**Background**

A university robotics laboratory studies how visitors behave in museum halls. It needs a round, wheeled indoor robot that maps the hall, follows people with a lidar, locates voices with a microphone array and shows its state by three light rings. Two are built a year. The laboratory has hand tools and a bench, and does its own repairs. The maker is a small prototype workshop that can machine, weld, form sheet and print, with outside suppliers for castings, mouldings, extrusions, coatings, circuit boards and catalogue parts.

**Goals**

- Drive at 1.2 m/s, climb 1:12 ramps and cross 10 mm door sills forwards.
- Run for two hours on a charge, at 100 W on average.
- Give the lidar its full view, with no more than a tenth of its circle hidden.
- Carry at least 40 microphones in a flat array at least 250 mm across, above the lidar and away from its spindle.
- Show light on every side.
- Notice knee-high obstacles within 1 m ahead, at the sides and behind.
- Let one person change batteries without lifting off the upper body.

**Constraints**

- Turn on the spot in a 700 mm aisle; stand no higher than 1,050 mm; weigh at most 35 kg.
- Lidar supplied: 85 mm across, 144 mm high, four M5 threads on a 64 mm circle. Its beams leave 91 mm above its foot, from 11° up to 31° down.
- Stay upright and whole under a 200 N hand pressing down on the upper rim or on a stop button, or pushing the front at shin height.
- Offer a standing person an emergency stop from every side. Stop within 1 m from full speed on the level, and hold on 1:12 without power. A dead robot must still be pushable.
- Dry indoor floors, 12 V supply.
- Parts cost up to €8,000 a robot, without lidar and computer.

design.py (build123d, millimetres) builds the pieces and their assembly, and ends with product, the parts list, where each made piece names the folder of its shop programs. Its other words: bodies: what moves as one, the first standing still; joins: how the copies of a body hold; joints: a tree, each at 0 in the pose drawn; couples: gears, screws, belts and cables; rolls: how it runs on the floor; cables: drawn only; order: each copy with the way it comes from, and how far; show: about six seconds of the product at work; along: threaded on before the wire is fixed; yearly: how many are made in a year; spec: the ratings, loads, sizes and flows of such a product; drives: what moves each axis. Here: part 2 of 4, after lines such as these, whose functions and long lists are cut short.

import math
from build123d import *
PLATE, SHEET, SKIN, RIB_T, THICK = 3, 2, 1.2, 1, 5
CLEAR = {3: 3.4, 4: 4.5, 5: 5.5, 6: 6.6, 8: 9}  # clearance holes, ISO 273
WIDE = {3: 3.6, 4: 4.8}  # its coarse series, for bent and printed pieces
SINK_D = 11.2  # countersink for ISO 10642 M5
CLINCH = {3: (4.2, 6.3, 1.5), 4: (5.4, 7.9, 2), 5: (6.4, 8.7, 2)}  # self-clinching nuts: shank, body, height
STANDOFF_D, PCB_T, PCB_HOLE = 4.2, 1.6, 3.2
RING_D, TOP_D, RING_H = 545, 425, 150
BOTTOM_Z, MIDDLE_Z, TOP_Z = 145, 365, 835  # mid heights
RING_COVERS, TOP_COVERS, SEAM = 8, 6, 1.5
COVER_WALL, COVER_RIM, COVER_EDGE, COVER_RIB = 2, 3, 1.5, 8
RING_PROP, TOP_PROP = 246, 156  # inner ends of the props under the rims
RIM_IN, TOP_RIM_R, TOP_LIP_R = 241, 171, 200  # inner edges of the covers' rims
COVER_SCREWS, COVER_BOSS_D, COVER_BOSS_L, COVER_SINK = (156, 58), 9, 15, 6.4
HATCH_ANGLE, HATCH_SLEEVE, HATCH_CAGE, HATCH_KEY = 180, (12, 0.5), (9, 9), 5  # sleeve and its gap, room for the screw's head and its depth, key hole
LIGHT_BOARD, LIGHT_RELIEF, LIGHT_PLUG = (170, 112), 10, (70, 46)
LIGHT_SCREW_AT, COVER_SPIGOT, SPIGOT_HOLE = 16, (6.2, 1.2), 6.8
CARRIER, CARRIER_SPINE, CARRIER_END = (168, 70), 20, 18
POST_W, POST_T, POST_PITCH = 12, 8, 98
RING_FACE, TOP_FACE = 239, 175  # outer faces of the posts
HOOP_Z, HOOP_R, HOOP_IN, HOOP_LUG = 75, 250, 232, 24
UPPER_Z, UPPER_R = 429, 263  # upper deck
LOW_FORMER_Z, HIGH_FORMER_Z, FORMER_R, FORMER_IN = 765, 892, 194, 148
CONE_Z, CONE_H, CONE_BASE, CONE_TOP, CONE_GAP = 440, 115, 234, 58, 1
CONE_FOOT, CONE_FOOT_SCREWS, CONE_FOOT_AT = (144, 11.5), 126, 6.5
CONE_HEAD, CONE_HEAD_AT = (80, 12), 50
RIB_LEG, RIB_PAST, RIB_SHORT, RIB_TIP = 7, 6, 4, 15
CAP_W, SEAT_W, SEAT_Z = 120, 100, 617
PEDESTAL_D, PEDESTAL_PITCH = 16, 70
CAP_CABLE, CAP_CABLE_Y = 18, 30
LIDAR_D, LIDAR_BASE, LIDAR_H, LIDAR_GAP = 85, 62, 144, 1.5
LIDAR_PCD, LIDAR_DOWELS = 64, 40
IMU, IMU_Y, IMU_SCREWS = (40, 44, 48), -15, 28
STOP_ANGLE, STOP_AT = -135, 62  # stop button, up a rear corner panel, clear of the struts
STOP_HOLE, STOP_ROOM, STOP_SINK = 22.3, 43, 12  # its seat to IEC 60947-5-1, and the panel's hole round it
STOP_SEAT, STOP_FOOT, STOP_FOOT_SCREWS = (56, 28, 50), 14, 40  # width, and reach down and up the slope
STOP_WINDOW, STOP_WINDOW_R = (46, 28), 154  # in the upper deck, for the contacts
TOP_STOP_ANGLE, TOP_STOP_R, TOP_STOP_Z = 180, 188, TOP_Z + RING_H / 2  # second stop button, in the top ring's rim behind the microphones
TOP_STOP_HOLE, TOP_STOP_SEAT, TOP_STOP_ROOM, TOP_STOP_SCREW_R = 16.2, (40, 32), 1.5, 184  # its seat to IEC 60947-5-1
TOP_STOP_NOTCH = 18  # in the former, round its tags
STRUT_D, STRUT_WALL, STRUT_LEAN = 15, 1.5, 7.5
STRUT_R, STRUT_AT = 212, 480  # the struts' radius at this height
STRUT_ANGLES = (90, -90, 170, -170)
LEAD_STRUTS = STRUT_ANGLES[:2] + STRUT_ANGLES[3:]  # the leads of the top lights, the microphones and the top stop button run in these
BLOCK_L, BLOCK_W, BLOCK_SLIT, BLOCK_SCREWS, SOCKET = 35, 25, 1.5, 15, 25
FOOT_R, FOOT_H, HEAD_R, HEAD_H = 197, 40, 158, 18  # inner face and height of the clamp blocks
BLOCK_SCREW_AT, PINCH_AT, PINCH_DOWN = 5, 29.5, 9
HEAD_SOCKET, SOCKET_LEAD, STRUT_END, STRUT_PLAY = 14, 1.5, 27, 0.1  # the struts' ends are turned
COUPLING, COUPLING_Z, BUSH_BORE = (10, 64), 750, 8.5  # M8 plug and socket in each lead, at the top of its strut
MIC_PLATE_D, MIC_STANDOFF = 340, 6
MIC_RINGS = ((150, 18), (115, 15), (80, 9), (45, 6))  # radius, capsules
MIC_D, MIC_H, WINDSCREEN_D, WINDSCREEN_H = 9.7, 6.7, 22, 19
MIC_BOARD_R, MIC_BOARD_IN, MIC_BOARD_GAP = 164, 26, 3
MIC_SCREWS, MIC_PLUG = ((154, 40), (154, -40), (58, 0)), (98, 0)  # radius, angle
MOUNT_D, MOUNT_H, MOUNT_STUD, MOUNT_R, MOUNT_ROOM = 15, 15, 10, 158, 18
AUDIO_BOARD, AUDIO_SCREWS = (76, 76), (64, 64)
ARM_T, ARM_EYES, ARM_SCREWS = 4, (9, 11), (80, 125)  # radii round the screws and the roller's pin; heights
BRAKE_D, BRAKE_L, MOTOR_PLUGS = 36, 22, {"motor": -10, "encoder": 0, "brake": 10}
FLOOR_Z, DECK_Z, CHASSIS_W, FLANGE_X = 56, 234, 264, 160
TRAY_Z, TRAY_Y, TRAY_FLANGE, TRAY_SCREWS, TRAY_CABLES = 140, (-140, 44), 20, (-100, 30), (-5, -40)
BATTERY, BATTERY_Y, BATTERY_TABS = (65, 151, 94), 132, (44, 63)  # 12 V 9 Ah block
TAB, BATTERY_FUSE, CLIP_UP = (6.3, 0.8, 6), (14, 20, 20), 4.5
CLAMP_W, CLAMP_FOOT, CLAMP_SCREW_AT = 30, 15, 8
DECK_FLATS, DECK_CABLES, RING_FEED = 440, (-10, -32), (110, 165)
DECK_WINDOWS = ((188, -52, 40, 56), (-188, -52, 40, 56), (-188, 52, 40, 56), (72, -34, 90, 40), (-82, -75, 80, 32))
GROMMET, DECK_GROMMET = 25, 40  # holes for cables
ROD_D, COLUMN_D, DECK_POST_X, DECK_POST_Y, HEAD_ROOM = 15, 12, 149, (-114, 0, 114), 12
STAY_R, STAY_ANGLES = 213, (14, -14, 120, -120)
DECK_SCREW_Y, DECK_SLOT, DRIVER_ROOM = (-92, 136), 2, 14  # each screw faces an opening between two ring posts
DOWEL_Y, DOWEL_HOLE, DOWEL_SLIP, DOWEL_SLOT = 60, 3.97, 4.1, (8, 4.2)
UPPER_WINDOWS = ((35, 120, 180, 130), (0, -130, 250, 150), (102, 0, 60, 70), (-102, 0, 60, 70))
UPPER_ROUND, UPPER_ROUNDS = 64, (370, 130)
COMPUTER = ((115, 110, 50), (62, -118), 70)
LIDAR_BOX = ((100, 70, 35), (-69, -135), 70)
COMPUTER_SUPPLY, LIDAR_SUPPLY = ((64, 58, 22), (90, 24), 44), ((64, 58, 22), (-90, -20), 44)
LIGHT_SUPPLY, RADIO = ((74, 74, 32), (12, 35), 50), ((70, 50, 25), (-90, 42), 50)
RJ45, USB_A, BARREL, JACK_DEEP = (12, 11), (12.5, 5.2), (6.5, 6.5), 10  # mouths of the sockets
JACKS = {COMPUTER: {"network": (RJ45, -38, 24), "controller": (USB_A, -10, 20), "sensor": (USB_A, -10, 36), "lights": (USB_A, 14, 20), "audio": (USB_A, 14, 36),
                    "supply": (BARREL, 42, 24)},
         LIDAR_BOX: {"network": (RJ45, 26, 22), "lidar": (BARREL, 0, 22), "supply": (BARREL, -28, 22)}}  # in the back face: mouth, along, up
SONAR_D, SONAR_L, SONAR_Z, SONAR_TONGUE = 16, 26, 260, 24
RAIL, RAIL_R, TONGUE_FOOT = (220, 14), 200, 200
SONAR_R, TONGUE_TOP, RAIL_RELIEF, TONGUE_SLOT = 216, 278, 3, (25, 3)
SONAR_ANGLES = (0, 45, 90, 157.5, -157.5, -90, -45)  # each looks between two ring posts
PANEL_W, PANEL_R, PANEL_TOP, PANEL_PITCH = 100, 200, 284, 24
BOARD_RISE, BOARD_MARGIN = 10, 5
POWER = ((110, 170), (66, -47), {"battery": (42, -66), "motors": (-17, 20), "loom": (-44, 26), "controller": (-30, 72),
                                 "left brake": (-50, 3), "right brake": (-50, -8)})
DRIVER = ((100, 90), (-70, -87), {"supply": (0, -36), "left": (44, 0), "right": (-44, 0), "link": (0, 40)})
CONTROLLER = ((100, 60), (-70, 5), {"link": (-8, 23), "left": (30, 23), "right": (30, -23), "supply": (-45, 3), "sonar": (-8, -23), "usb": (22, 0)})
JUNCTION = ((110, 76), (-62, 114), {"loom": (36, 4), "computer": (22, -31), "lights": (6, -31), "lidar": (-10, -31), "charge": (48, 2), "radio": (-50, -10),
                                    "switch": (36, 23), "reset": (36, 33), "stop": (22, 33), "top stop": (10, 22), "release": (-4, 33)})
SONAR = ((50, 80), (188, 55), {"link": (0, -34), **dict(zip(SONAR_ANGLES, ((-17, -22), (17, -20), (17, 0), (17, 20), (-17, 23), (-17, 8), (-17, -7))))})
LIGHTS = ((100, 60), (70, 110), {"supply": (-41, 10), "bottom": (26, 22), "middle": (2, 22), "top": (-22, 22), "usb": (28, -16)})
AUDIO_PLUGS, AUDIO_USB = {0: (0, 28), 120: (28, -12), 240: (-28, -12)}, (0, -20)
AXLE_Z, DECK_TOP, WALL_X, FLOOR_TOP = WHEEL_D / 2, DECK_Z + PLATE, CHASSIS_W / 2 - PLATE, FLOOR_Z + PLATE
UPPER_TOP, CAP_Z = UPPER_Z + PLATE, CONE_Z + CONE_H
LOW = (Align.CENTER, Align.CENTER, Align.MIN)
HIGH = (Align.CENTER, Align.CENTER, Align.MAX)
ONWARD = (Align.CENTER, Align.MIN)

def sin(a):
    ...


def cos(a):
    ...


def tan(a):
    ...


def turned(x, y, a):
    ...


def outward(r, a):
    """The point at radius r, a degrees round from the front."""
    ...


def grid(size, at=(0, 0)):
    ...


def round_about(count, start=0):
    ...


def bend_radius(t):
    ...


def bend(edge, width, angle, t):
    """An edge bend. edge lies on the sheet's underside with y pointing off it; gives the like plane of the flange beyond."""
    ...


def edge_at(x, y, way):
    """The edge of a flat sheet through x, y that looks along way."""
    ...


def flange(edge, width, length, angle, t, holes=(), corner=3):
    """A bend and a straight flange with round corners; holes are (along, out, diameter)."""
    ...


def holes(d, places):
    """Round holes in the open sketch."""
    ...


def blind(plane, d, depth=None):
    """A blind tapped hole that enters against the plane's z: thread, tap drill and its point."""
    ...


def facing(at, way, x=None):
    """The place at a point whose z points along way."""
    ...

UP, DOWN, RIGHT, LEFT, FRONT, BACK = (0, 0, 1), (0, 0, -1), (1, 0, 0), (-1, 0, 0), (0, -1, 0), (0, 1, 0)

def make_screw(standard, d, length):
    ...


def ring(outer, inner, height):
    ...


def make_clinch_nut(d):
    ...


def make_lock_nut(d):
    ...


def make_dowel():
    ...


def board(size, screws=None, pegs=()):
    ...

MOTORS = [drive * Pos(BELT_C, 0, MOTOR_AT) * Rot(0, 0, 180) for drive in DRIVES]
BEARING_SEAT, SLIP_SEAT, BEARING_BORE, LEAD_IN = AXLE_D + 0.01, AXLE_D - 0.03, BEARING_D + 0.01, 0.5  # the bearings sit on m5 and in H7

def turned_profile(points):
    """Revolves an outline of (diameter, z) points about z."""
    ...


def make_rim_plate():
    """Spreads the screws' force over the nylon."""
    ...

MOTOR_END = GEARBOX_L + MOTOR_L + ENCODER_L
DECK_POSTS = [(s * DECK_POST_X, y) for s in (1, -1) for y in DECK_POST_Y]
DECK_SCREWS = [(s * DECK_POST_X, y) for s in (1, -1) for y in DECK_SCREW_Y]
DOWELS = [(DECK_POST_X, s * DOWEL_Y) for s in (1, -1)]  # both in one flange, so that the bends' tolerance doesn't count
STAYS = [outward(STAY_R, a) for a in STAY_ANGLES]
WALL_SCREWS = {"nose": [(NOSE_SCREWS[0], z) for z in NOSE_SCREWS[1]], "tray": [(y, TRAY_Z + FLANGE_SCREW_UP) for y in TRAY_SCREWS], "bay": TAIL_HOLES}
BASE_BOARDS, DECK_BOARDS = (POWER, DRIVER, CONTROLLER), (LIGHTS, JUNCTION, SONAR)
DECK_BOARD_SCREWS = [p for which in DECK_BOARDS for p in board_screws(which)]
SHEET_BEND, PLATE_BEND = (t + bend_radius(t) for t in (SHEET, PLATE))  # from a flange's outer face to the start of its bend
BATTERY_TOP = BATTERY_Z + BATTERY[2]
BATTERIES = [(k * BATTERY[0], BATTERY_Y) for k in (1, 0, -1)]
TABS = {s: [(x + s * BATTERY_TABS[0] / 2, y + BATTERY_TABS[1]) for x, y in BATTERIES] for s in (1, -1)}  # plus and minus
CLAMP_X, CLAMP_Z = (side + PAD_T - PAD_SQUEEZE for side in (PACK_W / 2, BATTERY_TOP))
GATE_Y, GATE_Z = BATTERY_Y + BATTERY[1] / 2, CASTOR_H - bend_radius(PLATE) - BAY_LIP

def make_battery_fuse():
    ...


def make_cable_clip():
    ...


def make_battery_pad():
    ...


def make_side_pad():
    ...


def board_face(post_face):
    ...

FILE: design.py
def cover(diameter, count, post_face, prop_in, prop_z, round_rims):
    """One translucent segment of a ring, about the ring's axis and facing the front. Two props carry a leaning hand down to the plate at prop_z."""
    r, half, inner = diameter / 2, 180 / count, diameter / 2 - COVER_WALL
    with BuildPart() as part:
        Cylinder(r, RING_H)
        fillet(part.edges().filter_by(GeomType.CIRCLE), COVER_EDGE)
        with BuildSketch():
            apex = SEAM / 2 / sin(half)
            Polygon((0, -apex), (-r * tan(half), -r - apex), (r * tan(half), -r - apex), align=None)
        extrude(amount=RING_H, both=True, mode=Mode.INTERSECT)
        with BuildSketch():  # the room behind the face, leaving a rib at each end
            Circle(inner)
            apex = (SEAM / 2 + COVER_WALL) / sin(half)
            Polygon((0, -apex), (-r * tan(half), -r - apex), (r * tan(half), -r - apex), align=None, mode=Mode.INTERSECT)
            Circle(r - COVER_RIB)
        extrude(amount=RING_H / 2 - COVER_RIM, both=True, mode=Mode.SUBTRACT)
        if round_rims:
            Cylinder(TOP_RIM_R, RING_H, align=LOW, mode=Mode.SUBTRACT)
            Cylinder(TOP_LIP_R, RING_H, align=HIGH, mode=Mode.SUBTRACT)
        else:
            Box(diameter, 2 * RIM_IN, RING_H, mode=Mode.SUBTRACT)
        back = Plane.XZ.offset(board_face(post_face))
        with BuildPart(mode=Mode.PRIVATE) as bosses:  # they press the light board on its carrier
            with BuildSketch(back):
                with Locations(*grid(COVER_SCREWS)):
                    Circle(COVER_BOSS_D / 2)
            extrude(amount=r)
            with Locations(*[(s * COVER_SCREWS[0] / 2, -prop_in, prop_z) for s in (-1, 1)]):
                Box(COVER_RIM, r, (RING_H - COVER_RIM) / 2 - prop_z, align=(Align.CENTER, Align.MAX, Align.MIN))
            Cylinder(r - COVER_WALL / 2, RING_H, mode=Mode.INTERSECT)
        add(bosses.part)
        with BuildSketch(back):  # spigots, which find the board's holes
            with Locations(*grid(COVER_SCREWS)):
                Circle(COVER_SPIGOT[0] / 2)
        extrude(amount=-COVER_SPIGOT[1], taper=15)
        for plane, d in ((back.offset(-COVER_SPIGOT[1]), WIDE[3]), (back.offset(COVER_BOSS_L), COVER_SINK)):
            with BuildSketch(plane):
                with Locations(*grid(COVER_SCREWS)):
                    Circle(d / 2)
            extrude(amount=r, mode=Mode.SUBTRACT)
    return part.part


def make_ring_cover():
    return cover(RING_D, RING_COVERS, RING_FACE, RING_PROP, UPPER_TOP - MIDDLE_Z, False)


def make_hatch_cover():
    """The rear cover of each lower ring. A key reaches the carrier's two screws down sleeves that keep them captive; cover, board and carrier come off as one"""
    back, (across, gap), (cage, deep) = Plane.XZ.offset(board_face(RING_FACE)), HATCH_SLEEVE, HATCH_CAGE
    with BuildPart() as part:
        with BuildSketch(back.offset(gap)):
            with Locations(*CARRIER_SCREWS):
                Circle(across / 2)
        extrude(amount=RING_D)
        Cylinder((RING_D - COVER_WALL) / 2, RING_H, mode=Mode.INTERSECT)
        add(make_ring_cover())
        for d, length in ((cage, deep), (HATCH_KEY, RING_D)):
            with BuildSketch(back):
                with Locations(*CARRIER_SCREWS):
                    Circle(d / 2)
            extrude(amount=length, mode=Mode.SUBTRACT)
    return part.part


def make_top_cover():
    return cover(TOP_D, TOP_COVERS, TOP_FACE, TOP_PROP, HIGH_FORMER_Z + PLATE - TOP_Z, True)


def make_stop_cover():
    """The top ring's rear cover. The notch in its rim is open inward, so that it slides on round the stop button's seat"""
    width, depth = (side + 2 * TOP_STOP_ROOM for side in TOP_STOP_SEAT)
    with BuildPart() as part:
        add(make_top_cover())
        with BuildSketch(Plane.XY.offset(RING_H / 2)):
            with Locations((0, -TOP_STOP_R - depth / 2)):
                RectangleRounded(width, 2 * depth, TOP_STOP_ROOM, align=ONWARD)
        extrude(amount=-COVER_RIM, mode=Mode.SUBTRACT)
    return part.part


def make_light_board():
    with BuildPart() as part:
        with BuildSketch():
            RectangleRounded(*LIGHT_BOARD, 3)
            holes(PCB_HOLE, LIGHT_SCREWS)
            holes(SPIGOT_HOLE, grid(COVER_SCREWS))
            holes(LIGHT_RELIEF, CARRIER_SCREWS)
        extrude(amount=PCB_T)
    return part.part


def make_light_carrier():
    with BuildPart() as part:
        with BuildSketch() as flat:
            Rectangle(*CARRIER)
            with Locations((0, CARRIER[1] / 2), (0, -CARRIER[1] / 2)):
                Rectangle(CARRIER[0] - 2 * CARRIER_END, CARRIER[1] - CARRIER_SPINE, mode=Mode.SUBTRACT)
            fillet(flat.vertices(), 4)
            holes(3, grid(COVER_SCREWS) + LIGHT_SCREWS)
            holes(CLEAR[4], CARRIER_SCREWS)
        extrude(amount=PLATE)
    return part.part


def post(length, carriers):
    """A post of flat bar, tapped in both ends and for the carriers at these heights."""
    with BuildPart() as part:
        Box(POST_W, POST_T, length, align=LOW)
        blind(Plane((0, 0, 0), z_dir=DOWN), 4)
        blind(Plane((0, 0, length), z_dir=UP), 4)
        with BuildSketch(Plane.XZ):
            with Locations(*[(0, z) for z in carriers]):
                Circle(2)
        extrude(amount=POST_T, both=True, mode=Mode.SUBTRACT)
    return part.part


CARRIER_SCREWS = [(-POST_PITCH / 2, 0), (POST_PITCH / 2, 0)]
LIGHT_SCREWS = [(s * COVER_SCREWS[0] / 2, -s * LIGHT_SCREW_AT) for s in (-1, 1)]  # they hold a board while its cover is off
RING_POST_Z, TOP_POST_Z = HOOP_Z + PLATE, LOW_FORMER_Z + PLATE
RING_POSTS = [(*turned(x, POST_T / 2 - RING_FACE, a), a) for a in round_about(RING_COVERS) for x, _ in CARRIER_SCREWS]
TOP_POSTS = [(*turned(x, POST_T / 2 - TOP_FACE, a), a) for a in round_about(TOP_COVERS) for x, _ in CARRIER_SCREWS]
RING_POST = (UPPER_Z - RING_POST_Z, (BOTTOM_Z - RING_POST_Z, MIDDLE_Z - RING_POST_Z))  # length, heights of the carriers
TOP_POST = (HIGH_FORMER_Z - TOP_POST_Z, (TOP_Z - TOP_POST_Z,))


def make_ring_post():
    return post(*RING_POST)


def make_top_post():
    return post(*TOP_POST)


# ---------------------------------------------------------------- cone
CONE_HALF = CONE_BASE * tan(180 / RING_COVERS)


def slope(top):
    """Angle, length and outer face of a cone panel that rises to this distance from the axis."""
    angle = math.degrees(math.atan2(CONE_H, CONE_BASE - top))
    return angle, CONE_H / sin(angle), Plane((0, -CONE_BASE, CONE_Z), RIGHT, (0, -sin(angle), cos(angle)))


SIDE_SLOPE, SIDE_LENGTH, SIDE_PLANE = slope(CONE_TOP)
CORNER_SLOPE, CORNER_LENGTH, CORNER_PLANE = slope(CONE_TOP * math.sqrt(2))


def panel_place(a):
    return Rot(0, 0, a) * (CORNER_PLANE if a % 90 else SIDE_PLANE).offset(-SKIN).location


def foot_line(angle):
    """Where a panel's foot bend begins, up its slope."""
    return (UPPER_TOP + SKIN - CONE_Z) / sin(angle) + SKIN * tan(angle / 2)


def foot_screws(a):
    angle = CORNER_SLOPE if a % 90 else SIDE_SLOPE
    out = CONE_BASE + (CONE_Z - UPPER_TOP - SKIN) / tan(angle) + SKIN * tan(angle / 2) + CONE_FOOT_AT
    return [turned(s * CONE_FOOT_SCREWS / 2, -out, a) for s in (-1, 1)]


def cone_foot(angle):
    flange(edge_at(0, foot_line(angle), (0, -1)), *CONE_FOOT, angle, SKIN, [(s * CONE_FOOT_SCREWS / 2, CONE_FOOT_AT, WIDE[3]) for s in (-1, 1)], 4)


def side_panel(struts=()):
    """A trapezoid of the cone, with a window for each strut foot at these angles from its middle."""
    low, high = foot_line(SIDE_SLOPE), SIDE_LENGTH - 2 * SKIN * tan(SIDE_SLOPE / 2)
    half = lambda v: CONE_HALF + (CONE_TOP - CONE_HALF) * v / SIDE_LENGTH - CONE_GAP
    with BuildPart() as part:
        with BuildSketch() as flat:
            Polygon((-half(low), low), (half(low), low), (half(high), high), (-half(high), high), align=None)
            for a in struts:
                plan = [turned(x, y, a) for x, y in grid((BLOCK_W + 2, BLOCK_L + 3), (0, -FOOT_R - BLOCK_L / 2))]
                Polygon(*[(x, (CONE_BASE + y) / cos(SIDE_SLOPE) - SKIN / 2 * tan(SIDE_SLOPE)) for x, y in (plan[k] for k in (0, 2, 3, 1))], align=None, mode=Mode.SUBTRACT)
            fillet(flat.vertices(), 1)
        extrude(amount=SKIN)
        cone_foot(SIDE_SLOPE)
        flange(edge_at(0, high, (0, 1)), *CONE_HEAD, -SIDE_SLOPE, SKIN, [(0, CONE_TOP - CONE_HEAD_AT - (SIDE_LENGTH - high), CLINCH[3][0])])
    return part.part


def make_front_panel():
    return side_panel()


def make_side_panel():
    return side_panel([0])


def make_rear_panel():
    return side_panel([a - 180 for a in STRUT_ANGLES[2:]])


def corner_panel(stop=False):
    """A triangle of the cone. Its two screws lie under a ring cover's rim, and stay in when the robot is serviced."""
    low, high = foot_line(CORNER_SLOPE), CORNER_LENGTH - RIB_PAST
    half = lambda v: CONE_HALF * (1 - v / CORNER_LENGTH) - CONE_GAP
    with BuildPart() as part:
        with BuildSketch() as flat:
            Polygon((-half(low), low), (half(low), low), (half(high), high), (-half(high), high), align=None)
            fillet(flat.vertices(), 1)
            if stop:
                holes(STOP_ROOM, [(0, STOP_AT)])
        extrude(amount=SKIN)
        cone_foot(CORNER_SLOPE)
    return part.part


def make_corner_panel():
    return corner_panel()


def make_stop_panel():
    return corner_panel(stop=True)


STOP_SEAT_PLACE = CORNER_PLANE.offset(-SKIN - STOP_SINK - SHEET).location * Pos(0, STOP_AT)  # the seat's underside, turned to the front
STOP_BENDS = {way: (STOP_SEAT_PLACE * Pos(0, way * reach, -bend_radius(SHEET))).position for way, reach in zip((-1, 1), STOP_SEAT[1:])}  # their centres
STOP_SCREWS = [turned(s * STOP_FOOT_SCREWS / 2, centre.Y + way * (bend_radius(SHEET) + SHEET_BEND + STOP_FOOT / 2), STOP_ANGLE) for way, centre in STOP_BENDS.items() for s in (-1, 1)]


def make_stop_bracket():
    """A bridge on the upper deck, under the cone's skin; it takes the blow on the stop button."""
    width, below, above = STOP_SEAT
    with BuildPart() as part:
        with BuildSketch():
            with Locations((0, -below)):
                Rectangle(width, below + above, align=ONWARD)
            holes(STOP_HOLE, [(0, 0)])
        extrude(amount=SHEET)
        for way, y in ((-1, -below), (1, above)):
            down, leg = bend(edge_at(0, y, (0, way)), width, -90 - way * CORNER_SLOPE, SHEET), STOP_BENDS[way].Z - UPPER_TOP - SHEET_BEND
            with BuildSketch(down):
                Rectangle(width, leg, align=ONWARD)
            extrude(amount=SHEET, dir=down.z_dir)
            flange(down.shift_origin(down.origin + down.y_dir * leg), width, STOP_FOOT, 90, SHEET, [(s * STOP_FOOT_SCREWS / 2, STOP_FOOT / 2, WIDE[3]) for s in (-1, 1)])
    return part.part


TOP_STOP = Rot(0, 0, TOP_STOP_ANGLE) * Pos(0, -TOP_STOP_R, TOP_STOP_Z)
TOP_STOP_SCREWS = [turned(s * (TOP_STOP_SEAT[0] / 2 + bend_radius(SHEET) + STOP_FOOT / 2), -TOP_STOP_SCREW_R, TOP_STOP_ANGLE) for s in (-1, 1)]


def make_top_stop_bracket():
    """A yellow hat on the upper former, which takes the blow on the top stop button; the underside of its crown is z = 0"""
    (width, depth), leg = TOP_STOP_SEAT, TOP_STOP_Z - HIGH_FORMER_Z - PLATE - 2 * SHEET_BEND
    with BuildPart() as part:
        with BuildSketch():
            Rectangle(width - 2 * SHEET_BEND, depth)
            holes(TOP_STOP_HOLE, [(0, 0)])
        extrude(amount=SHEET)
        for s in (1, -1):
            down = bend(edge_at(s * (width / 2 - SHEET_BEND), 0, (s, 0)), depth, -90, SHEET)
            with BuildSketch(down):
                Rectangle(depth, leg, align=ONWARD)
            extrude(amount=SHEET, dir=down.z_dir)
            flange(down.shift_origin(down.origin + down.y_dir * leg), depth, STOP_FOOT, 90, SHEET, [(s * (TOP_STOP_SCREW_R - TOP_STOP_R), STOP_FOOT / 2, WIDE[3])])
    return part.part


HIP_FOOT, HIP_HEAD = Vector(CONE_HALF, -CONE_BASE, CONE_Z), Vector(CONE_TOP, -CONE_TOP, CAP_Z)
HIP_ANGLE = SIDE_PLANE.z_dir.get_angle(CORNER_PLANE.z_dir.rotate(Axis.Z, 45))


def make_cone_rib():
    """The black angle strip over a joint of two panels; the joint runs along x."""
    length, back = (HIP_HEAD - HIP_FOOT).length + RIB_PAST - RIB_SHORT, RIB_T * tan(HIP_ANGLE / 2)
    with BuildPart() as part:
        with BuildSketch():
            Polygon((0, -back), (0, -back - RIB_LEG), (length - RIB_TIP, -back - RIB_LEG), (length, -back), align=None)
        extrude(amount=RIB_T)
        with BuildSketch(bend(edge_at(length / 2, -back, (0, 1)), length, -HIP_ANGLE, RIB_T)):
            Polygon((-length / 2, 0), (length / 2, 0), (length / 2 - RIB_TIP, RIB_LEG), (-length / 2, RIB_LEG), align=None)
        extrude(amount=RIB_T)
    return part.part


def rib_place(side):
    foot, head = (Vector(side * p.X, p.Y, p.Z) for p in (HIP_FOOT, HIP_HEAD))
    along = (head - foot).normalized()
    return facing(foot - along * RIB_PAST, CORNER_PLANE.z_dir.rotate(Axis.Z, 45) if side > 0 else SIDE_PLANE.z_dir, along)


# ---------------------------------------------------------------- pedestal and lidar
PEDESTAL = grid((PEDESTAL_PITCH, PEDESTAL_PITCH))
CAP_SCREWS = [outward(CONE_HEAD_AT, a) for a in round_about(4)]
IMU_HOLES = [(s * IMU_SCREWS / 2, IMU_Y) for s in (-1, 1)]
LIDAR_SCREWS = [outward(LIDAR_PCD / 2, a) for a in round_about(4)]
LIDAR_PINS = [outward(LIDAR_DOWELS / 2, a) for a in (45, 225)]


def make_cap():
    with BuildPart() as part:
        with BuildSketch():
            RectangleRounded(CAP_W, CAP_W, 2)
            holes(CLEAR[5], PEDESTAL)
            holes(WIDE[3], CAP_SCREWS)
            holes(CLEAR[4], IMU_HOLES)
            holes(CAP_CABLE, [(0, CAP_CABLE_Y)])
        extrude(amount=THICK)
    return part.part


def make_pedestal_post():
    with BuildPart() as part:
        Cylinder(PEDESTAL_D / 2, SEAT_Z - CAP_Z - THICK, align=LOW)
        chamfer(part.edges().filter_by(GeomType.CIRCLE), 0.5)
        Hole(CLEAR[5] / 2)
    return part.part


def make_lidar_plate():
    with BuildPart() as part:
        with BuildSketch():
            RectangleRounded(SEAT_W, SEAT_W, 3)
            holes(CLEAR[5], LIDAR_SCREWS)
            holes(DOWEL_HOLE, LIDAR_PINS)
        extrude(amount=THICK)
        with Locations(*[(x, y, THICK) for x, y in PEDESTAL]):
            CounterSinkHole(CLEAR[5] / 2, SINK_D / 2, counter_sink_angle=90)
    return part.part


def make_lidar_base():
    with BuildPart() as part:
        Cylinder(LIDAR_D / 2, LIDAR_BASE, align=LOW)
        chamfer(part.edges().filter_by(GeomType.CIRCLE), 1)
        with Locations((0, 0, LIDAR_BASE)):
            Cylinder(15.05, 20, align=HIGH, mode=Mode.SUBTRACT)  # the spindle runs here
        with Locations(*LIDAR_SCREWS):
            Cylinder(2.5, 9, align=LOW, mode=Mode.SUBTRACT)
        with Locations(*LIDAR_PINS):
            Cylinder(2.02, 6, align=LOW, mode=Mode.SUBTRACT)
        with Locations(facing((0, LIDAR_D / 2 - 2, 18), BACK)):
            Cylinder(5, 8, align=LOW)  # cable gland
    return part.part


def make_lidar_head():
    with BuildPart() as part:
        with Locations((0, 0, LIDAR_BASE + LIDAR_GAP)):
            Cylinder(LIDAR_D / 2, LIDAR_H - LIDAR_BASE - LIDAR_GAP, align=LOW)
        fillet(part.edges().sort_by(Axis.Z)[-1], 6)
        chamfer(part.edges().sort_by(Axis.Z)[0], 1)
        with BuildSketch(Plane.XZ.offset(-LIDAR_D / 2)):  # window of the emitters and receivers
            with Locations((0, 96)):
                RectangleRounded(56, 44, 8)
        extrude(amount=12, mode=Mode.SUBTRACT)
        with Locations((0, 0, LIDAR_BASE + LIDAR_GAP)):
            Cylinder(15, 20 + LIDAR_GAP, align=HIGH)
    return part.part


def make_inertial_sensor():
    with BuildPart() as part:
        Box(*IMU, align=LOW)
        fillet(part.edges().filter_by(Axis.Z), 3)
        with Locations(facing((0, -IMU[1] / 2, 28), FRONT)):  # the camera's lens
            Cylinder(9, 3, align=LOW)
            Cylinder(6, 6, mode=Mode.SUBTRACT)
        with Locations(*[(x, 0) for x, _ in IMU_HOLES]):
            Cylinder(2, 8, align=LOW, mode=Mode.SUBTRACT)
    return part.part


# ---------------------------------------------------------------- struts
def strut_r(z):
    return STRUT_R - (z - STRUT_AT) * tan(STRUT_LEAN)


STRUT_WAY = Vector(0, sin(STRUT_LEAN), cos(STRUT_LEAN))
HEAD_Z = LOW_FORMER_Z - HEAD_H
STRUT_FROM = UPPER_TOP + FOOT_H - SOCKET * cos(STRUT_LEAN)
STRUT_L = (HEAD_Z - STRUT_FROM) / cos(STRUT_LEAN) + HEAD_SOCKET  # it bottoms in both sockets, and so sets the top ring's height
STRUT_BORE = STRUT_D - 2 * STRUT_WALL
LOW_FEEDS, HIGH_FEEDS = ([outward(strut_r(z + PLATE / 2), a) for a in LEAD_STRUTS] for z in (UPPER_Z, LOW_FORMER_Z))


def make_strut():
    end = STRUT_D - STRUT_PLAY
    half = [(STRUT_BORE, 0), (end - 2 * LEAD_IN, 0), (end, LEAD_IN), (end, STRUT_END), (STRUT_D, STRUT_END + LEAD_IN)]
    with BuildPart() as part:
        turned_profile(half + [(d, STRUT_L - z) for d, z in half[::-1]])
    return part.part


def socket_mouth(inner, z, height, foot):
    """Where the strut's axis leaves a clamp block: the top of a foot, the underside of a head."""
    up = height if foot else 0
    return Vector(0, inner - strut_r(z + up), up)


def block_screws(inner=0, a=0):
    return [turned(s * BLOCK_SCREWS / 2, -inner - BLOCK_SCREW_AT, a) for s in (-1, 1)]


FOOT_SCREWS = [p for a in STRUT_ANGLES for p in block_screws(FOOT_R, a)]
HEAD_SCREWS = [p for a in STRUT_ANGLES for p in block_screws(HEAD_R, a)]


def clamp_block(inner, z, height, foot):
    """A slit clamp for a strut; its inner face lies on y = 0."""
    with BuildPart() as part:
        Box(BLOCK_W, BLOCK_L, height, align=(Align.CENTER, Align.MAX, Align.MIN))
        with Locations(facing(socket_mouth(inner, z, height, foot), STRUT_WAY if foot else -STRUT_WAY, RIGHT)):
            Cylinder(STRUT_D / 2, 2 * (SOCKET if foot else HEAD_SOCKET), mode=Mode.SUBTRACT)
            Cylinder(STRUT_BORE / 2, 3 * height, mode=Mode.SUBTRACT)  # cable way
            with Locations((0, 0, -SOCKET_LEAD)):
                Cone(STRUT_D / 2, STRUT_D / 2 + 2 * SOCKET_LEAD, 2 * SOCKET_LEAD, align=LOW, mode=Mode.SUBTRACT)  # lead-in
        with Locations((0, -BLOCK_L, 0)):
            Box(BLOCK_SLIT, BLOCK_L, 2 * height, mode=Mode.SUBTRACT)
        with Locations(facing((0, -PINCH_AT, height - PINCH_DOWN), RIGHT)):
            Cylinder(CLEAR[4] / 2, BLOCK_W, align=LOW, mode=Mode.SUBTRACT)
            Cylinder(2, BLOCK_W, align=HIGH, mode=Mode.SUBTRACT)
        for x, y in block_screws():
            blind(Plane((x, y, 0), z_dir=DOWN) if foot else Plane((x, y, height), z_dir=UP), 4)
    return part.part


def make_strut_foot():
    return clamp_block(FOOT_R, UPPER_TOP, FOOT_H, True)


def make_strut_head():
    return clamp_block(HEAD_R, HEAD_Z, HEAD_H, False)


# ---------------------------------------------------------------- microphone array
MOUNTS = [outward(MOUNT_R, a) for a in round_about(3, 60)]  # where two boards meet
MIC_PLATE_Z = HIGH_FORMER_Z + PLATE + MOUNT_H
MIC_BOARD_Z = MIC_PLATE_Z + MIC_STANDOFF
MICS = [outward(r, (k + 0.5) * 360 / n - 60) for r, n in MIC_RINGS for k in range(n // 3)]  # on one of the three boards
MIC_STANDOFFS = [outward(r, b + a) for a in round_about(3) for r, b in MIC_SCREWS]


def make_microphone_plate():
    with BuildPart() as part:
        with BuildSketch():
            Circle(MIC_PLATE_D / 2)
            for a in round_about(3):  # windows under the boards, for their plugs
                with Locations(Rot(0, 0, a) * Pos(0, -MIC_PLUG[0] - 4)):
                    RectangleRounded(150, 56, 24, mode=Mode.SUBTRACT)
            holes(CLEAR[4], MOUNTS)
            holes(STANDOFF_D, MIC_STANDOFFS + grid(AUDIO_SCREWS))
        extrude(amount=SHEET)
    return part.part


def make_microphone_board():
    with BuildPart() as part:
        with BuildSketch() as flat:
            Circle(MIC_BOARD_R)
            apex = MIC_BOARD_GAP / 2 / sin(60)
            Polygon((0, -apex), (-MIC_BOARD_R * tan(60), -MIC_BOARD_R - apex), (MIC_BOARD_R * tan(60), -MIC_BOARD_R - apex), align=None, mode=Mode.INTERSECT)
            Circle(MIC_BOARD_IN, mode=Mode.SUBTRACT)
            holes(MOUNT_ROOM, MOUNTS)
            fillet(flat.vertices(), 3)
            holes(PCB_HOLE, [outward(*at) for at in MIC_SCREWS])
        extrude(amount=PCB_T)
    return part.part


def make_microphone():
    with BuildPart() as part:
        Cylinder(MIC_D / 2, MIC_H, align=LOW)
        chamfer(part.edges().sort_by(Axis.Z)[-1], 0.4)
    return part.part


def make_windscreen():
    with BuildPart() as part:
        Cylinder(WINDSCREEN_D / 2, WINDSCREEN_H, align=LOW)
        fillet(part.edges().sort_by(Axis.Z)[-1], 10)
        chamfer(part.edges().sort_by(Axis.Z)[0], 4)
        Cylinder(MIC_D / 2 - 0.2, MIC_H + 2, align=LOW, mode=Mode.SUBTRACT)  # it grips the capsule
    return part.part


def make_audio_board():
    return board(AUDIO_BOARD, grid(AUDIO_SCREWS))


def make_rubber_mount():
    with BuildPart() as part:
        Cylinder(MOUNT_D / 2, MOUNT_H, align=LOW)
        with Locations((0, 0, MOUNT_H / 2)):
            Cylinder(2, MOUNT_H + 2 * MOUNT_STUD)
    return part.part


def make_top_former():
    with BuildPart() as part:
        with BuildSketch():
            Circle(FORMER_R)
            Circle(FORMER_IN, mode=Mode.SUBTRACT)
            holes(CLEAR[4], [(x, y) for x, y, _ in TOP_POSTS] + HEAD_SCREWS + MOUNTS)
            holes(STRUT_BORE, HIGH_FEEDS)
            holes(3, TOP_STOP_SCREWS)
            with Locations(outward(TOP_STOP_R, TOP_STOP_ANGLE)):
                RectangleRounded(TOP_STOP_NOTCH, TOP_STOP_NOTCH, 2, mode=Mode.SUBTRACT)
        extrude(amount=PLATE)
    return part.part


# ---------------------------------------------------------------- decks, rods and equipment
UNITS = (COMPUTER, LIDAR_BOX, COMPUTER_SUPPLY, LIDAR_SUPPLY, LIGHT_SUPPLY, RADIO)
UNIT_SCREWS = [(at[0] + s * apart / 2, at[1]) for _, at, apart in UNITS for s in (-1, 1)]

RAIL_FEET, BRACKET_FEET, PANEL_FEET = [(-70, 9), (70, 9)], [(0, 9), (0, 21)], [(-30, 9), (30, 9)]  # along, and in from the bend
UPRIGHTS = [(0, RAIL_R, RAIL_FEET), *[(a, SONAR_R, BRACKET_FEET) for a in SONAR_ANGLES[1:]], (180, PANEL_R, PANEL_FEET)]
UPRIGHT_SCREWS = [turned(x, SHEET_BEND + y - r, a) for a, r, feet in UPRIGHTS for x, y in feet]
UPRIGHT_PLACES = [Rot(0, 0, a) * facing((0, SHEET - r, DECK_TOP), FRONT, RIGHT) for a, r, _ in UPRIGHTS]
PANEL_HOLES = [((k - 1.5) * PANEL_PITCH, SONAR_Z - DECK_TOP + 3, d) for k, d in enumerate((12.2, 16.2, 12.2, 12.2))]  # main switch, reset, charging jack, brake release
CONE_SCREWS = [(*p, UPPER_TOP + SKIN) for a in round_about(RING_COVERS) for p in foot_screws(a)]


def make_deck():
    with BuildPart() as part:
        with BuildSketch() as flat:
            RegularPolygon(DECK_FLATS / 2, RING_COVERS, major_radius=False, rotation=180 / RING_COVERS)
            fillet(flat.vertices(), 10)
            for size, at, apart in UNITS[:2] + UNITS[4:5]:  # air under the warm units
                with Locations(at):
                    RectangleRounded(apart - 20, size[1] - 20, 10, mode=Mode.SUBTRACT)
            for x, y, length, width in (*DECK_WINDOWS, *[(*at, size[0] - 24, size[1] - 24) for size, at, _ in DECK_BOARDS]):
                with Locations((x, y)):
                    RectangleRounded(length, width, 10, mode=Mode.SUBTRACT)
            with Locations((0, SHEET / 2 - RAIL_R)):
                RectangleRounded(*TONGUE_SLOT, 0.5, mode=Mode.SUBTRACT)
            holes(CLEAR[5], DECK_POSTS + DECK_SCREWS[:2] + STAYS)
            with Locations(*DECK_SCREWS[2:]):  # the far flange may stand a millimetre off
                SlotCenterToCenter(DECK_SLOT, CLEAR[5], mode=Mode.SUBTRACT)
            holes(DOWEL_SLIP, DOWELS[:1])
            with Locations(DOWELS[1]):
                SlotOverall(*DOWEL_SLOT, rotation=90, mode=Mode.SUBTRACT)
            holes(CLEAR[4], UNIT_SCREWS)
            holes(3, UPRIGHT_SCREWS)
            holes(STANDOFF_D, DECK_BOARD_SCREWS)
            holes(DECK_GROMMET, [DECK_CABLES])
            holes(GROMMET, [RING_FEED])
        extrude(amount=PLATE)
    return part.part


def make_upper_deck():
    with BuildPart() as part:
        with BuildSketch():
            Circle(UPPER_R)
            for x, y, length, width in UPPER_WINDOWS:
                with Locations((x, y)):
                    RectangleRounded(length, width, 25, mode=Mode.SUBTRACT)
            with Locations(Rot(0, 0, STOP_ANGLE) * Pos(0, -STOP_WINDOW_R)):
                RectangleRounded(*STOP_WINDOW, 4, mode=Mode.SUBTRACT)
            holes(UPPER_ROUND, grid(UPPER_ROUNDS))
            holes(CLEAR[5], DECK_POSTS + PEDESTAL)
            holes(CLEAR[4], [(x, y) for x, y, _ in RING_POSTS] + FOOT_SCREWS)
            holes(DRIVER_ROOM, DECK_SCREWS)
            holes(3, [p[:2] for p in CONE_SCREWS] + STOP_SCREWS)
            holes(STRUT_BORE, LOW_FEEDS)
            holes(GROMMET, [(0, CAP_CABLE_Y)])
        extrude(amount=PLATE)
    return part.part


def make_hoop():
    with BuildPart() as part:
        with BuildSketch():
            Circle(HOOP_R)
            Circle(HOOP_IN, mode=Mode.SUBTRACT)
            for a in STAY_ANGLES:
                SlotCenterPoint(outward((STAY_R + HOOP_IN) / 2, a), outward(STAY_R, a), HOOP_LUG)
            holes(CLEAR[4], [(x, y) for x, y, _ in RING_POSTS])
            holes(CLEAR[5], STAYS)
        extrude(amount=PLATE)
    return part.part


DECK_POST_L, STAY_L, COLUMN_L, COLUMN_THREAD = UPPER_Z - DECK_TOP, DECK_Z - RING_POST_Z, CAP_Z - UPPER_TOP, 16


def rod(length, thread=None, d=ROD_D, screw=5):
    with BuildPart() as part:
        Cylinder(d / 2, length, align=LOW)
        chamfer(part.edges().filter_by(GeomType.CIRCLE), LEAD_IN)
        blind(Plane((0, 0, 0), z_dir=DOWN), screw, thread)
        blind(Plane.XY.offset(length), screw, thread)
    return part.part


def make_deck_post():
    return rod(DECK_POST_L)


def make_stay():
    return rod(STAY_L)


def make_column():
    return rod(COLUMN_L, COLUMN_THREAD, COLUMN_D)


def upright(width, top, feet, openings):
    """An angle that stands on the deck, y up from the deck and z outward; openings are (x, y, diameter)."""
    with BuildPart() as part:
        with BuildSketch() as flat:
            with Locations((0, SHEET_BEND)):
                Rectangle(width, top - DECK_TOP - SHEET_BEND, align=ONWARD)
            fillet(flat.vertices().group_by(Axis.Y)[-1], 2)
            for x, y, d in openings:
                holes(d, [(x, y)])
        extrude(amount=SHEET)
        flange(edge_at(0, SHEET_BEND, (0, -1)), width, feet[-1][1] + 7, -90, SHEET, [(x, y, WIDE[3]) for x, y in feet])
    return part.part


SONAR_HOLE = [(0, SONAR_Z - DECK_TOP, SONAR_D + 0.3)]


def make_sonar_rail():
    """A rail on two feet; its tongue carries the front sonar, and runs on down through a slot in the deck."""
    foot = (RAIL[0] - SONAR_TONGUE) / 2 - RAIL_RELIEF
    with BuildPart() as part:
        with BuildSketch() as flat:
            with Locations((0, SHEET_BEND)):
                Rectangle(RAIL[0], RAIL[1] - SHEET_BEND, align=ONWARD)
            with Locations((0, TONGUE_FOOT - DECK_TOP)):
                Rectangle(SONAR_TONGUE, TONGUE_TOP - TONGUE_FOOT, align=ONWARD)
            fillet(flat.vertices().filter_by(lambda v: abs(v.Y - SHEET_BEND) > 1), 2)
            holes(SONAR_HOLE[0][2], [SONAR_HOLE[0][:2]])
        extrude(amount=SHEET)
        for x, y in RAIL_FEET:
            middle = math.copysign((RAIL[0] - foot) / 2, x)
            flange(edge_at(middle, SHEET_BEND, (0, -1)), foot, y + 7, -90, SHEET, [(middle - x, y, WIDE[3])])
    return part.part


def make_sonar_bracket():
    return upright(SONAR_TONGUE, TONGUE_TOP, BRACKET_FEET, SONAR_HOLE)


def make_switch_panel():
    return upright(PANEL_W, PANEL_TOP, PANEL_FEET, PANEL_HOLES)


def unit(which, fins=0):
    """A bought box with two tapped holes beneath; a converter has fins, the computer and the lidar's interface have sockets."""
    size, _, apart = which
    with BuildPart() as part:
        Box(*size, align=LOW)
        fillet(part.edges().filter_by(Axis.Z), 5)
        if fins:
            with Locations((0, 0, size[2])):
                with GridLocations((size[0] - 10) / fins, 0, fins, 1):
                    Box(3, size[1], 10, mode=Mode.SUBTRACT)
        with BuildSketch(Plane.XY.offset(11)):  # the seam of case and lid
            Rectangle(*size[:2])
            RectangleRounded(size[0] - 2, size[1] - 2, 4, mode=Mode.SUBTRACT)
        extrude(amount=1.5, mode=Mode.SUBTRACT)
        for mouth, along, up in JACKS.get(which, {}).values():
            with BuildSketch(Plane.XZ.offset(-size[1] / 2)):
                with Locations((along, up)):
                    Circle(mouth[0] / 2) if mouth is BARREL else Rectangle(*mouth)
            extrude(amount=JACK_DEEP, mode=Mode.SUBTRACT)
        with Locations((-apart / 2, 0), (apart / 2, 0)):
            Cylinder(2, 7, align=LOW, mode=Mode.SUBTRACT)
    return part.part


def make_sonar():
    with BuildPart() as part:
        Cylinder(SONAR_D / 2, SONAR_L, align=HIGH)
        Cylinder(SONAR_D / 2 + 2.5, 6, align=LOW)
        with Locations((0, 0, 6)):
            Cone(5, SONAR_D / 2, 4, align=HIGH, mode=Mode.SUBTRACT)  # horn
    return part.part


# ---------------------------------------------------------------- switches
STOP = Rot(0, 0, STOP_ANGLE) * STOP_SEAT_PLACE * Pos(0, 0, SHEET) * Rot(0, 0, 90)
SWITCH, RESET, CHARGE, RELEASE = (UPRIGHT_PLACES[-1] * Pos(x, y, SHEET) for x, y, _ in PANEL_HOLES)
STOP_DEEP, SWITCH_DEEP, SWITCH_PIVOT, RESET_DEEP, CHARGE_DEEP = 47, 30, 5.8, 33, 18.5
TOP_STOP_DEEP, TOP_STOP_RISE, TOP_STOP_TRAVEL = 17, 20.5, 4


def make_stop_body():
    with BuildPart() as part:
        Cylinder(14.75, 11, align=LOW)
        fillet(part.edges().sort_by(Axis.Z)[-1], 1.2)
        Cylinder(11, 13, align=HIGH)
        with Locations((0, 0, 11)):
            Cylinder(9.15, 12, mode=Mode.SUBTRACT)
    return part.part


def make_stop_head():
    with BuildPart() as part:
        with Locations((0, 0, 20)):
            Cylinder(20, 19, align=LOW)
        fillet(part.edges().sort_by(Axis.Z)[-1], 9.5)
        fillet(part.edges().sort_by(Axis.Z)[0], 1.5)
        with Locations((0, 0, 10)):
            Cylinder(9, 12, align=LOW)
    return part.part


def make_stop_contacts():
    with BuildPart() as part:
        with Locations((0, 0, -13)):
            Box(29.5, 29.5, 6, align=HIGH)
        with Locations((0, 0, -STOP_DEEP)):
            Box(19.7, 38, STOP_DEEP - 19, align=LOW)
    return part.part


def make_top_stop_body():
    """The contacts are inside the threaded barrel."""
    with BuildPart() as part:
        Cylinder(10, 5, align=LOW)
        Cylinder(8, 11, align=HIGH)
        Cylinder(7.25, 13, align=HIGH)
        with Locations(*[(x, y, -TOP_STOP_DEEP) for x, y in grid((7, 7))]):
            Box(0.5, 2.8, 4, align=LOW)
        with Locations((0, 0, -1)):
            Cylinder(6.1, 6, align=LOW, mode=Mode.SUBTRACT)
    return part.part


def make_top_stop_head():
    with BuildPart() as part:
        with Locations((0, 0, TOP_STOP_RISE)):
            Cylinder(14.5, 11.5, align=HIGH)
        fillet(part.edges().sort_by(Axis.Z)[-1], 5)
        fillet(part.edges().sort_by(Axis.Z)[0], 1)
        with Locations((0, 0, 3.5)):
            Cylinder(6, 6, align=LOW)
    return part.part


def switch_body(width, tabs):
    with BuildPart() as part:
        with Locations((0, 0, -SHEET)):
            Box(width, 29, 20, align=HIGH)
            Cylinder(6, 12, align=LOW)
        with Locations(*[(x, y, -SWITCH_DEEP) for x, y in tabs]):
            Box(6.3, 0.8, 8, align=LOW)
        with Locations((0, 0, 1)):
            Cylinder(4.37, 12, align=LOW, mode=Mode.SUBTRACT)
    return part.part


def make_switch_body():
    return switch_body(17.5, [(0, 0), (0, -9.5)])


def make_release_body():
    """Thrown, one pole opens both stop loops, and the other frees the brakes straight from the batteries, or from a pack in the charging jack."""
    return switch_body(19, [(x, y) for x in (-5.25, 5.25) for y in (-9.5, 0, 9.5)])


def make_switch_lever():
    with BuildPart() as part:
        with Locations(Location((0, 0, SWITCH_PIVOT), (-13, 0, 0))):
            Sphere(4.32)
            Cone(2, 3, 21, align=LOW)
    return part.part


def make_reset_body():
    with BuildPart() as part:
        Cylinder(9, 2, align=LOW)
        Cylinder(8, 15, align=HIGH)
        Cylinder(7, 26, align=HIGH)
        with Locations((-4, 0, -RESET_DEEP), (0, 0, -RESET_DEEP), (4, 0, -RESET_DEEP)):
            Box(0.5, 2.8, 7, align=LOW)
        with Locations((0, 0, -3)):
            Cylinder(6.1, 9, align=LOW, mode=Mode.SUBTRACT)
    return part.part


def make_reset_button():
    with BuildPart() as part:
        with Locations((0, 0, -0.5)):
            Cylinder(6, 2.8, align=LOW)
    return part.part


def make_charge_socket():
    """Its third tag lies on the sleeve's until a plug goes in."""
    with BuildPart() as part:
        Cylinder(6, 14, align=HIGH)
        Cylinder(6.9, 2, align=LOW)
        with Locations((0, 0, -8)):
            Cylinder(3.15, 10, align=LOW, mode=Mode.SUBTRACT)
            Cylinder(1.2, 9, align=LOW)
        with Locations(*[(0, y, -CHARGE_DEEP) for y in (-4, 0, 4)]):
            Box(2.2, 0.4, 4.5, align=LOW)
    return part.part


# ---------------------------------------------------------------- cables
PANELS = [Rot(0, 0, a) * facing((0, -face, z), FRONT, RIGHT) for count, face, z in
          ((RING_COVERS, RING_FACE, BOTTOM_Z), (RING_COVERS, RING_FACE, MIDDLE_Z), (TOP_COVERS, TOP_FACE, TOP_Z)) for a in round_about(count)]
RINGS = [PANELS[:RING_COVERS], PANELS[RING_COVERS:2 * RING_COVERS], PANELS[2 * RING_COVERS:]]
BOARD_Z, DECK_BOARD_Z = TRAY_Z + BOARD_RISE, DECK_Z + BOARD_RISE
AUDIO = facing((0, 0, MIC_PLATE_Z + SHEET - BOARD_RISE), DOWN, RIGHT)
SONARS = [place * Pos(0, SONAR_Z - DECK_TOP, SHEET) for place in UPRIGHT_PLACES[:-1]]
COUPLINGS = [Rot(0, 0, a) * facing((0, -strut_r(COUPLING_Z), COUPLING_Z), STRUT_WAY, RIGHT) for a in LEAD_STRUTS]
LIDAR_Z = SEAT_Z + THICK


def point(place, *at):
    return (place * Pos(*at)).position


def lead(d, *corners, finish="black rubber"):
    """A cable along straight runs between these corners, each rounded to a good three diameters."""
    p = [Vector(c) for c in corners]
    ways = [(b - a).normalized() for a, b in zip(p, p[1:])]
    through = [(p[0], ways[0])]
    for corner, before, after in zip(p[1:], ways, ways[1:]):
        back = 3.3 * d * tan(before.get_angle(after) / 2)
        through += [(corner - before * back, before), (corner + after * back, after)]
    through.append((p[-1], ways[-1]))
    through = [now for now, then in zip(through, through[1:]) if (now[0] - then[0]).length > 0.5] + through[-1:]
    return {"d": d, "finish": finish, "through": [["frame", [round(v, 2) for v in at], [round(v, 4) for v in way]] for at, way in through]}


def plug(which, name, up):
    """From a board's plug straight up to this height."""
    x, y = (a + b for a, b in zip(which[1], which[2][name]))
    return [(x, y, (DECK_BOARD_Z if which in DECK_BOARDS else BOARD_Z) + PCB_T), (x, y, up)]


def usb(which, out):
    """From the socket at the end of a board's processor module."""
    x, y, z = plug(which, "usb", 0)[0]
    return [(x, y, z + 2), (x + out, y, z + 2)]


def port(which, way, along=0, out=20):
    """Into a socket in this face of a unit on the deck."""
    size, (x, y), _ = which
    at = Vector(x + way[0] * size[0] / 2 + abs(way[1]) * along, y + way[1] * size[1] / 2 + abs(way[0]) * along, DECK_TOP + min(size[2] - 7, 25))
    return [at + Vector(way) * out, at]


def jack(which, name, out=45):
    """Into a socket in the back of a unit, straight for the length of its plug."""
    (size, (x, y), _), (_, along, up) = which, JACKS[which][name]
    return [Vector(x + along, y + size[1] / 2 + v, DECK_TOP + up) for v in (out, -JACK_DEEP)]


def drop(ending, z):
    return [(*tuple(ending[0])[:2], z), *ending]


def over(d, z, start, ending, *by, finish="black rubber"):
    """A lead that rises from one end to this height, runs by these places and drops to the other."""
    return lead(d, *drop(start, z)[::-1], *[(*at, z) for at in by], *drop(ending, z), finish=finish)


def on_board(which, name):
    return plug(which, name, 0)[:1]


def rise(x, y, low, high):
    """Through the deck's grommet, this far from its middle."""
    return [(DECK_CABLES[0] + x, DECK_CABLES[1] + y, z) for z in (low, high)]


def behind(place, deep, out=14):
    return [point(place, 0, 0, -deep - out), point(place, 0, 0, -deep)]


def light_plug(panel, side, out=18):
    return [point(panel, side * LIGHT_PLUG[0], LIGHT_PLUG[1], z) for z in (PLATE - out, PLATE)]


def up_strut(k):
    """From under a strut to the coupling above it."""
    return [(*outward(strut_r(UPPER_Z - 35), LEAD_STRUTS[k]), UPPER_Z - 35), COUPLINGS[k].position]


def from_coupling(k, z):
    return [point(COUPLINGS[k], 0, 0, COUPLING[1]), (*outward(strut_r(z), LEAD_STRUTS[k]), z)]


def motor_lead(k, name, d, way, ending):
    x, y = TRAY_CABLES[0] + way[0], TRAY_CABLES[1] + way[1]
    start, turn = (point(MOTORS[k], 0, MOTOR_PLUGS[name], -MOTOR_END - BRAKE_L - out) for out in (4, 22))
    return lead(d, start, turn, (turn.X, y, turn.Z), (x, y, turn.Z), (x, y, ending[1][2]), *ending[::-1])


def battery_lead(s, k):
    """From a battery's fuse or minus tab, through its clip on the clamp, to the plug that all three share."""
    (x, y), high = TABS[s][k], CLAMP_Z + SHEET + CLIP_UP
    start = [(x, y - BATTERY_FUSE[1] / 2, high)] if s > 0 else [(x, y, BATTERY_TOP + 4), (x, BATTERY_Y + CLAMP_W, high)]
    ending = [(u + 3.6 * (1 - k), v - 3.6 * s, z) for u, v, z in plug(POWER, "battery", high + 5 * s)]
    return lead(3.5, *start, (x, BATTERY_Y - CLAMP_W, high), (x, TRAY_Y[1], high + 5 * s), (POWER[1][0] + POWER[2]["battery"][0] + 6 * (1 - k), POWER[1][1], high + 5 * s), *ending[::-1], finish="red rubber" if s > 0 else "black rubber")


def harness():
    cables = [battery_lead(s, k) for s in TABS for k in range(len(BATTERIES))]
    red, grey, white = ({"finish": f"{colour} rubber"} for colour in ("red", "grey", "white"))
    cables += [  # in the base
        over(6, 200, on_board(POWER, "motors"), on_board(DRIVER, "supply"), **red),
        over(4, 198, on_board(POWER, "controller"), on_board(CONTROLLER, "supply"), (-70, 40)),
        over(5, 180, on_board(CONTROLLER, "link"), on_board(DRIVER, "link"), (-95, -10), **grey),
        motor_lead(0, "motor", 4, (-3, -5.2), plug(DRIVER, "left", 176)), motor_lead(1, "motor", 4, (3, -5.2), plug(DRIVER, "right", 189)),
        motor_lead(0, "encoder", 3, (-3, 5.2), plug(CONTROLLER, "left", 172)), motor_lead(1, "encoder", 3, (3, 5.2), plug(CONTROLLER, "right", 180)),
        motor_lead(0, "brake", 2.5, (-5, 0), plug(POWER, "left brake", 180)), motor_lead(1, "brake", 2.5, (3, 0), plug(POWER, "right brake", 172))]
    cables += [  # from the base to the deck
        lead(9, *plug(POWER, "loom", 188), *rise(3, 3, 216, 318), *plug(JUNCTION, "loom", 318)[::-1]),
        lead(3.5, *usb(CONTROLLER, 30), (-18, -10, 195), *rise(-8, 0, 215, 334), *drop(jack(COMPUTER, "controller", 52), 334), **grey),
        lead(4, *plug(CONTROLLER, "sonar", 192), *rise(0, -8, 215, 322), (188, -52, 322), *plug(SONAR, "link", 322)[::-1], **grey)]
    cables += [  # on the deck
        over(4, 298, on_board(JUNCTION, "computer"), port(COMPUTER_SUPPLY, BACK, -10, 14), **red),
        over(4, 292, port(COMPUTER_SUPPLY, RIGHT, 20, 14), jack(COMPUTER, "supply"), **red),
        over(4, 298, on_board(JUNCTION, "lidar"), port(LIDAR_SUPPLY, RIGHT, 15, 14), **red),
        over(4, 290, port(LIDAR_SUPPLY, LEFT, -15, 14), jack(LIDAR_BOX, "supply", 42), **red),
        over(4, 292, on_board(JUNCTION, "lights"), port(LIGHT_SUPPLY, LEFT, 10, 14), **red),
        over(4, 290, port(LIGHT_SUPPLY, BACK, -9, 14), on_board(LIGHTS, "supply"), **red),
        over(4, 286, on_board(JUNCTION, "radio"), port(RADIO, LEFT, 10, 16)),
        over(3, 292, on_board(JUNCTION, "switch"), behind(SWITCH, SWITCH_DEEP)),
        over(3, 284, on_board(JUNCTION, "reset"), behind(RESET, RESET_DEEP)),
        over(4, 292, on_board(JUNCTION, "release"), behind(RELEASE, SWITCH_DEEP)),
        over(4, 302, on_board(JUNCTION, "charge"), behind(CHARGE, CHARGE_DEEP), **red),
        lead(4, *plug(JUNCTION, "stop", UPPER_TOP + 18), *[point(STOP, 0, out, 10 - STOP_DEEP) for out in (45, 19)]),
        lead(4, *plug(JUNCTION, "top stop", 380), *up_strut(2)),
        lead(4, *from_coupling(2, TOP_Z), *[point(TOP_STOP, 22, 54, z) for z in (-45, -4)], point(TOP_STOP, 3.5, 4.9, 3.6 - TOP_STOP_DEEP)),
        over(5, 300, jack(COMPUTER, "network"), jack(LIDAR_BOX, "network"), (-5, -62), finish="blue rubber"),
        lead(3.5, *usb(LIGHTS, 32), (130, 94, 282), *drop(jack(COMPUTER, "lights", 52), 282), **grey),
        lead(5, (0, LIDAR_D / 2 + 6, LIDAR_Z + 18), (0, 68, LIDAR_Z + 18), (0, 68, SEAT_Z - 12), (-3, CAP_CABLE_Y + 1, CAP_Z + 22), (-3, CAP_CABLE_Y + 1, 405),
             *drop(jack(LIDAR_BOX, "lidar", 42), 385)),
        lead(3, (3, IMU_Y + IMU[1] / 2, CAP_Z + 25), (3, CAP_CABLE_Y - 3, CAP_Z + 25), (3, CAP_CABLE_Y - 3, 405), *drop(jack(COMPUTER, "sensor", 40), 385), **grey),
        lead(4, *plug(LIGHTS, "bottom", 272), (*RING_FEED, 272), (*RING_FEED, BOTTOM_Z + LIGHT_PLUG[1] + 22), (RING_FEED[0], GATE_Y + 10, BOTTOM_Z + LIGHT_PLUG[1] + 22),
             *light_plug(RINGS[0][4], -1, 14), **white),
        lead(4, *plug(LIGHTS, "middle", MIDDLE_Z + LIGHT_PLUG[1]), *light_plug(RINGS[1][4], -1, 30), **white),
        lead(4, *plug(LIGHTS, "top", 385), (190, 30, 385), *up_strut(0), **white),
        lead(4, *from_coupling(0, TOP_Z + LIGHT_PLUG[1]), *light_plug(RINGS[2][2], -1, 20), **white),
        lead(3.5, point(AUDIO, *AUDIO_USB, PCB_T + 2), point(AUDIO, AUDIO_USB[0], AUDIO_USB[1] - 35, PCB_T + 2), *from_coupling(1, HIGH_FORMER_Z - 25)[::-1], **grey),
        lead(3.5, *up_strut(1)[::-1], (-180, -60, 372), (-60, -75, 372), *drop(jack(COMPUTER, "audio", 40), 372), **grey)]
    ways = ((312, (110, -80), (128, 28)), (300, (122, -70), (205, -20)), (288, (180, 48)), (296, (165, 145)), (340, (120, 90)), (346, (-170, 45), (120, 60)), (352, (100, 45)))
    for place, a, (z, *by) in zip(SONARS, SONAR_ANGLES, ways):
        cables.append(over(3, z, behind(place, SONAR_L, 12), on_board(SONAR, a), *by))
    for a, at in AUDIO_PLUGS.items():
        x, y = outward(MIC_PLUG[0], MIC_PLUG[1] + a)
        cables.append(lead(4, (x, y, MIC_BOARD_Z), (x, y, HIGH_FORMER_Z - 20), *[point(AUDIO, *at, z) for z in (30, PCB_T)], finish="grey rubber"))
    for panels, first in zip(RINGS, (4, 4, 2)):
        chain = panels[first:] + panels[:first]
        cables += [lead(3.5, *light_plug(a, 1)[::-1], *light_plug(b, -1), finish="white rubber") for a, b in zip(chain, chain[1:])]
    return cables


# ---------------------------------------------------------------- assembly
def from_above(places, z):
    return [Pos(p[0], p[1], z) for p in places]


def from_below(places, z):
    return [facing((p[0], p[1], z), DOWN, RIGHT) for p in places]


def on_walls(xs, way, groups=WALL_SCREWS.values()):
    return [facing((s * x, y, z), (s * way, 0, 0)) for x, places in zip(xs, groups) for s in (1, -1) for y, z in places]


FLIP = Rot(180, 0, 0)
ARMS = [facing((x, 0, 0), RIGHT, BACK) for x in (CHASSIS_W / 2, -CHASSIS_W / 2 - ARM_T)]
CAPSULES = [turned(x, y, a) for a in round_about(3) for x, y in MICS]
PINCHES = [Rot(0, 0, a) * facing((BLOCK_W / 2, -inner - PINCH_AT, top - PINCH_DOWN), RIGHT) for inner, top in ((FOOT_R, UPPER_TOP + FOOT_H), (HEAD_R, LOW_FORMER_Z)) for a in STRUT_ANGLES]
RIBS = [Rot(0, 0, a) * rib_place(s) for a in round_about(4) for s in (1, -1)]

if __name__ == "__main__":
    m3x6, m3x10, m3x20, m4x8, m4x10, m4x12, m5x10, m5x12, m5x16, m8x16 = (
        make_screw("ISO7380", *size) for size in ((3, 6), (3, 10), (3, 20), (4, 8), (4, 10), (4, 12), (5, 10), (5, 12), (5, 16), (8, 16)))
    pinch_screw, pedestal_screw = make_screw("ISO4762", 4, 25), make_screw("ISO10642", 5, 80)
    clinch_3, clinch_4, clinch_5, lock_4, lock_8 = make_clinch_nut(3), make_clinch_nut(4), make_clinch_nut(5), make_lock_nut(4), make_lock_nut(8)
    dowel, mount, rim_plate, fuse, clip = make_dowel(), make_rubber_mount(), make_rim_plate(), make_battery_fuse(), make_cable_clip()
    long_pad, side_pad = make_battery_pad(), make_side_pad()
    standoff, short_standoff, washer = ring(STANDOFF_D, 3, BOARD_RISE), ring(STANDOFF_D, 3, MIC_STANDOFF), ring(16, 4.3, 1.2)
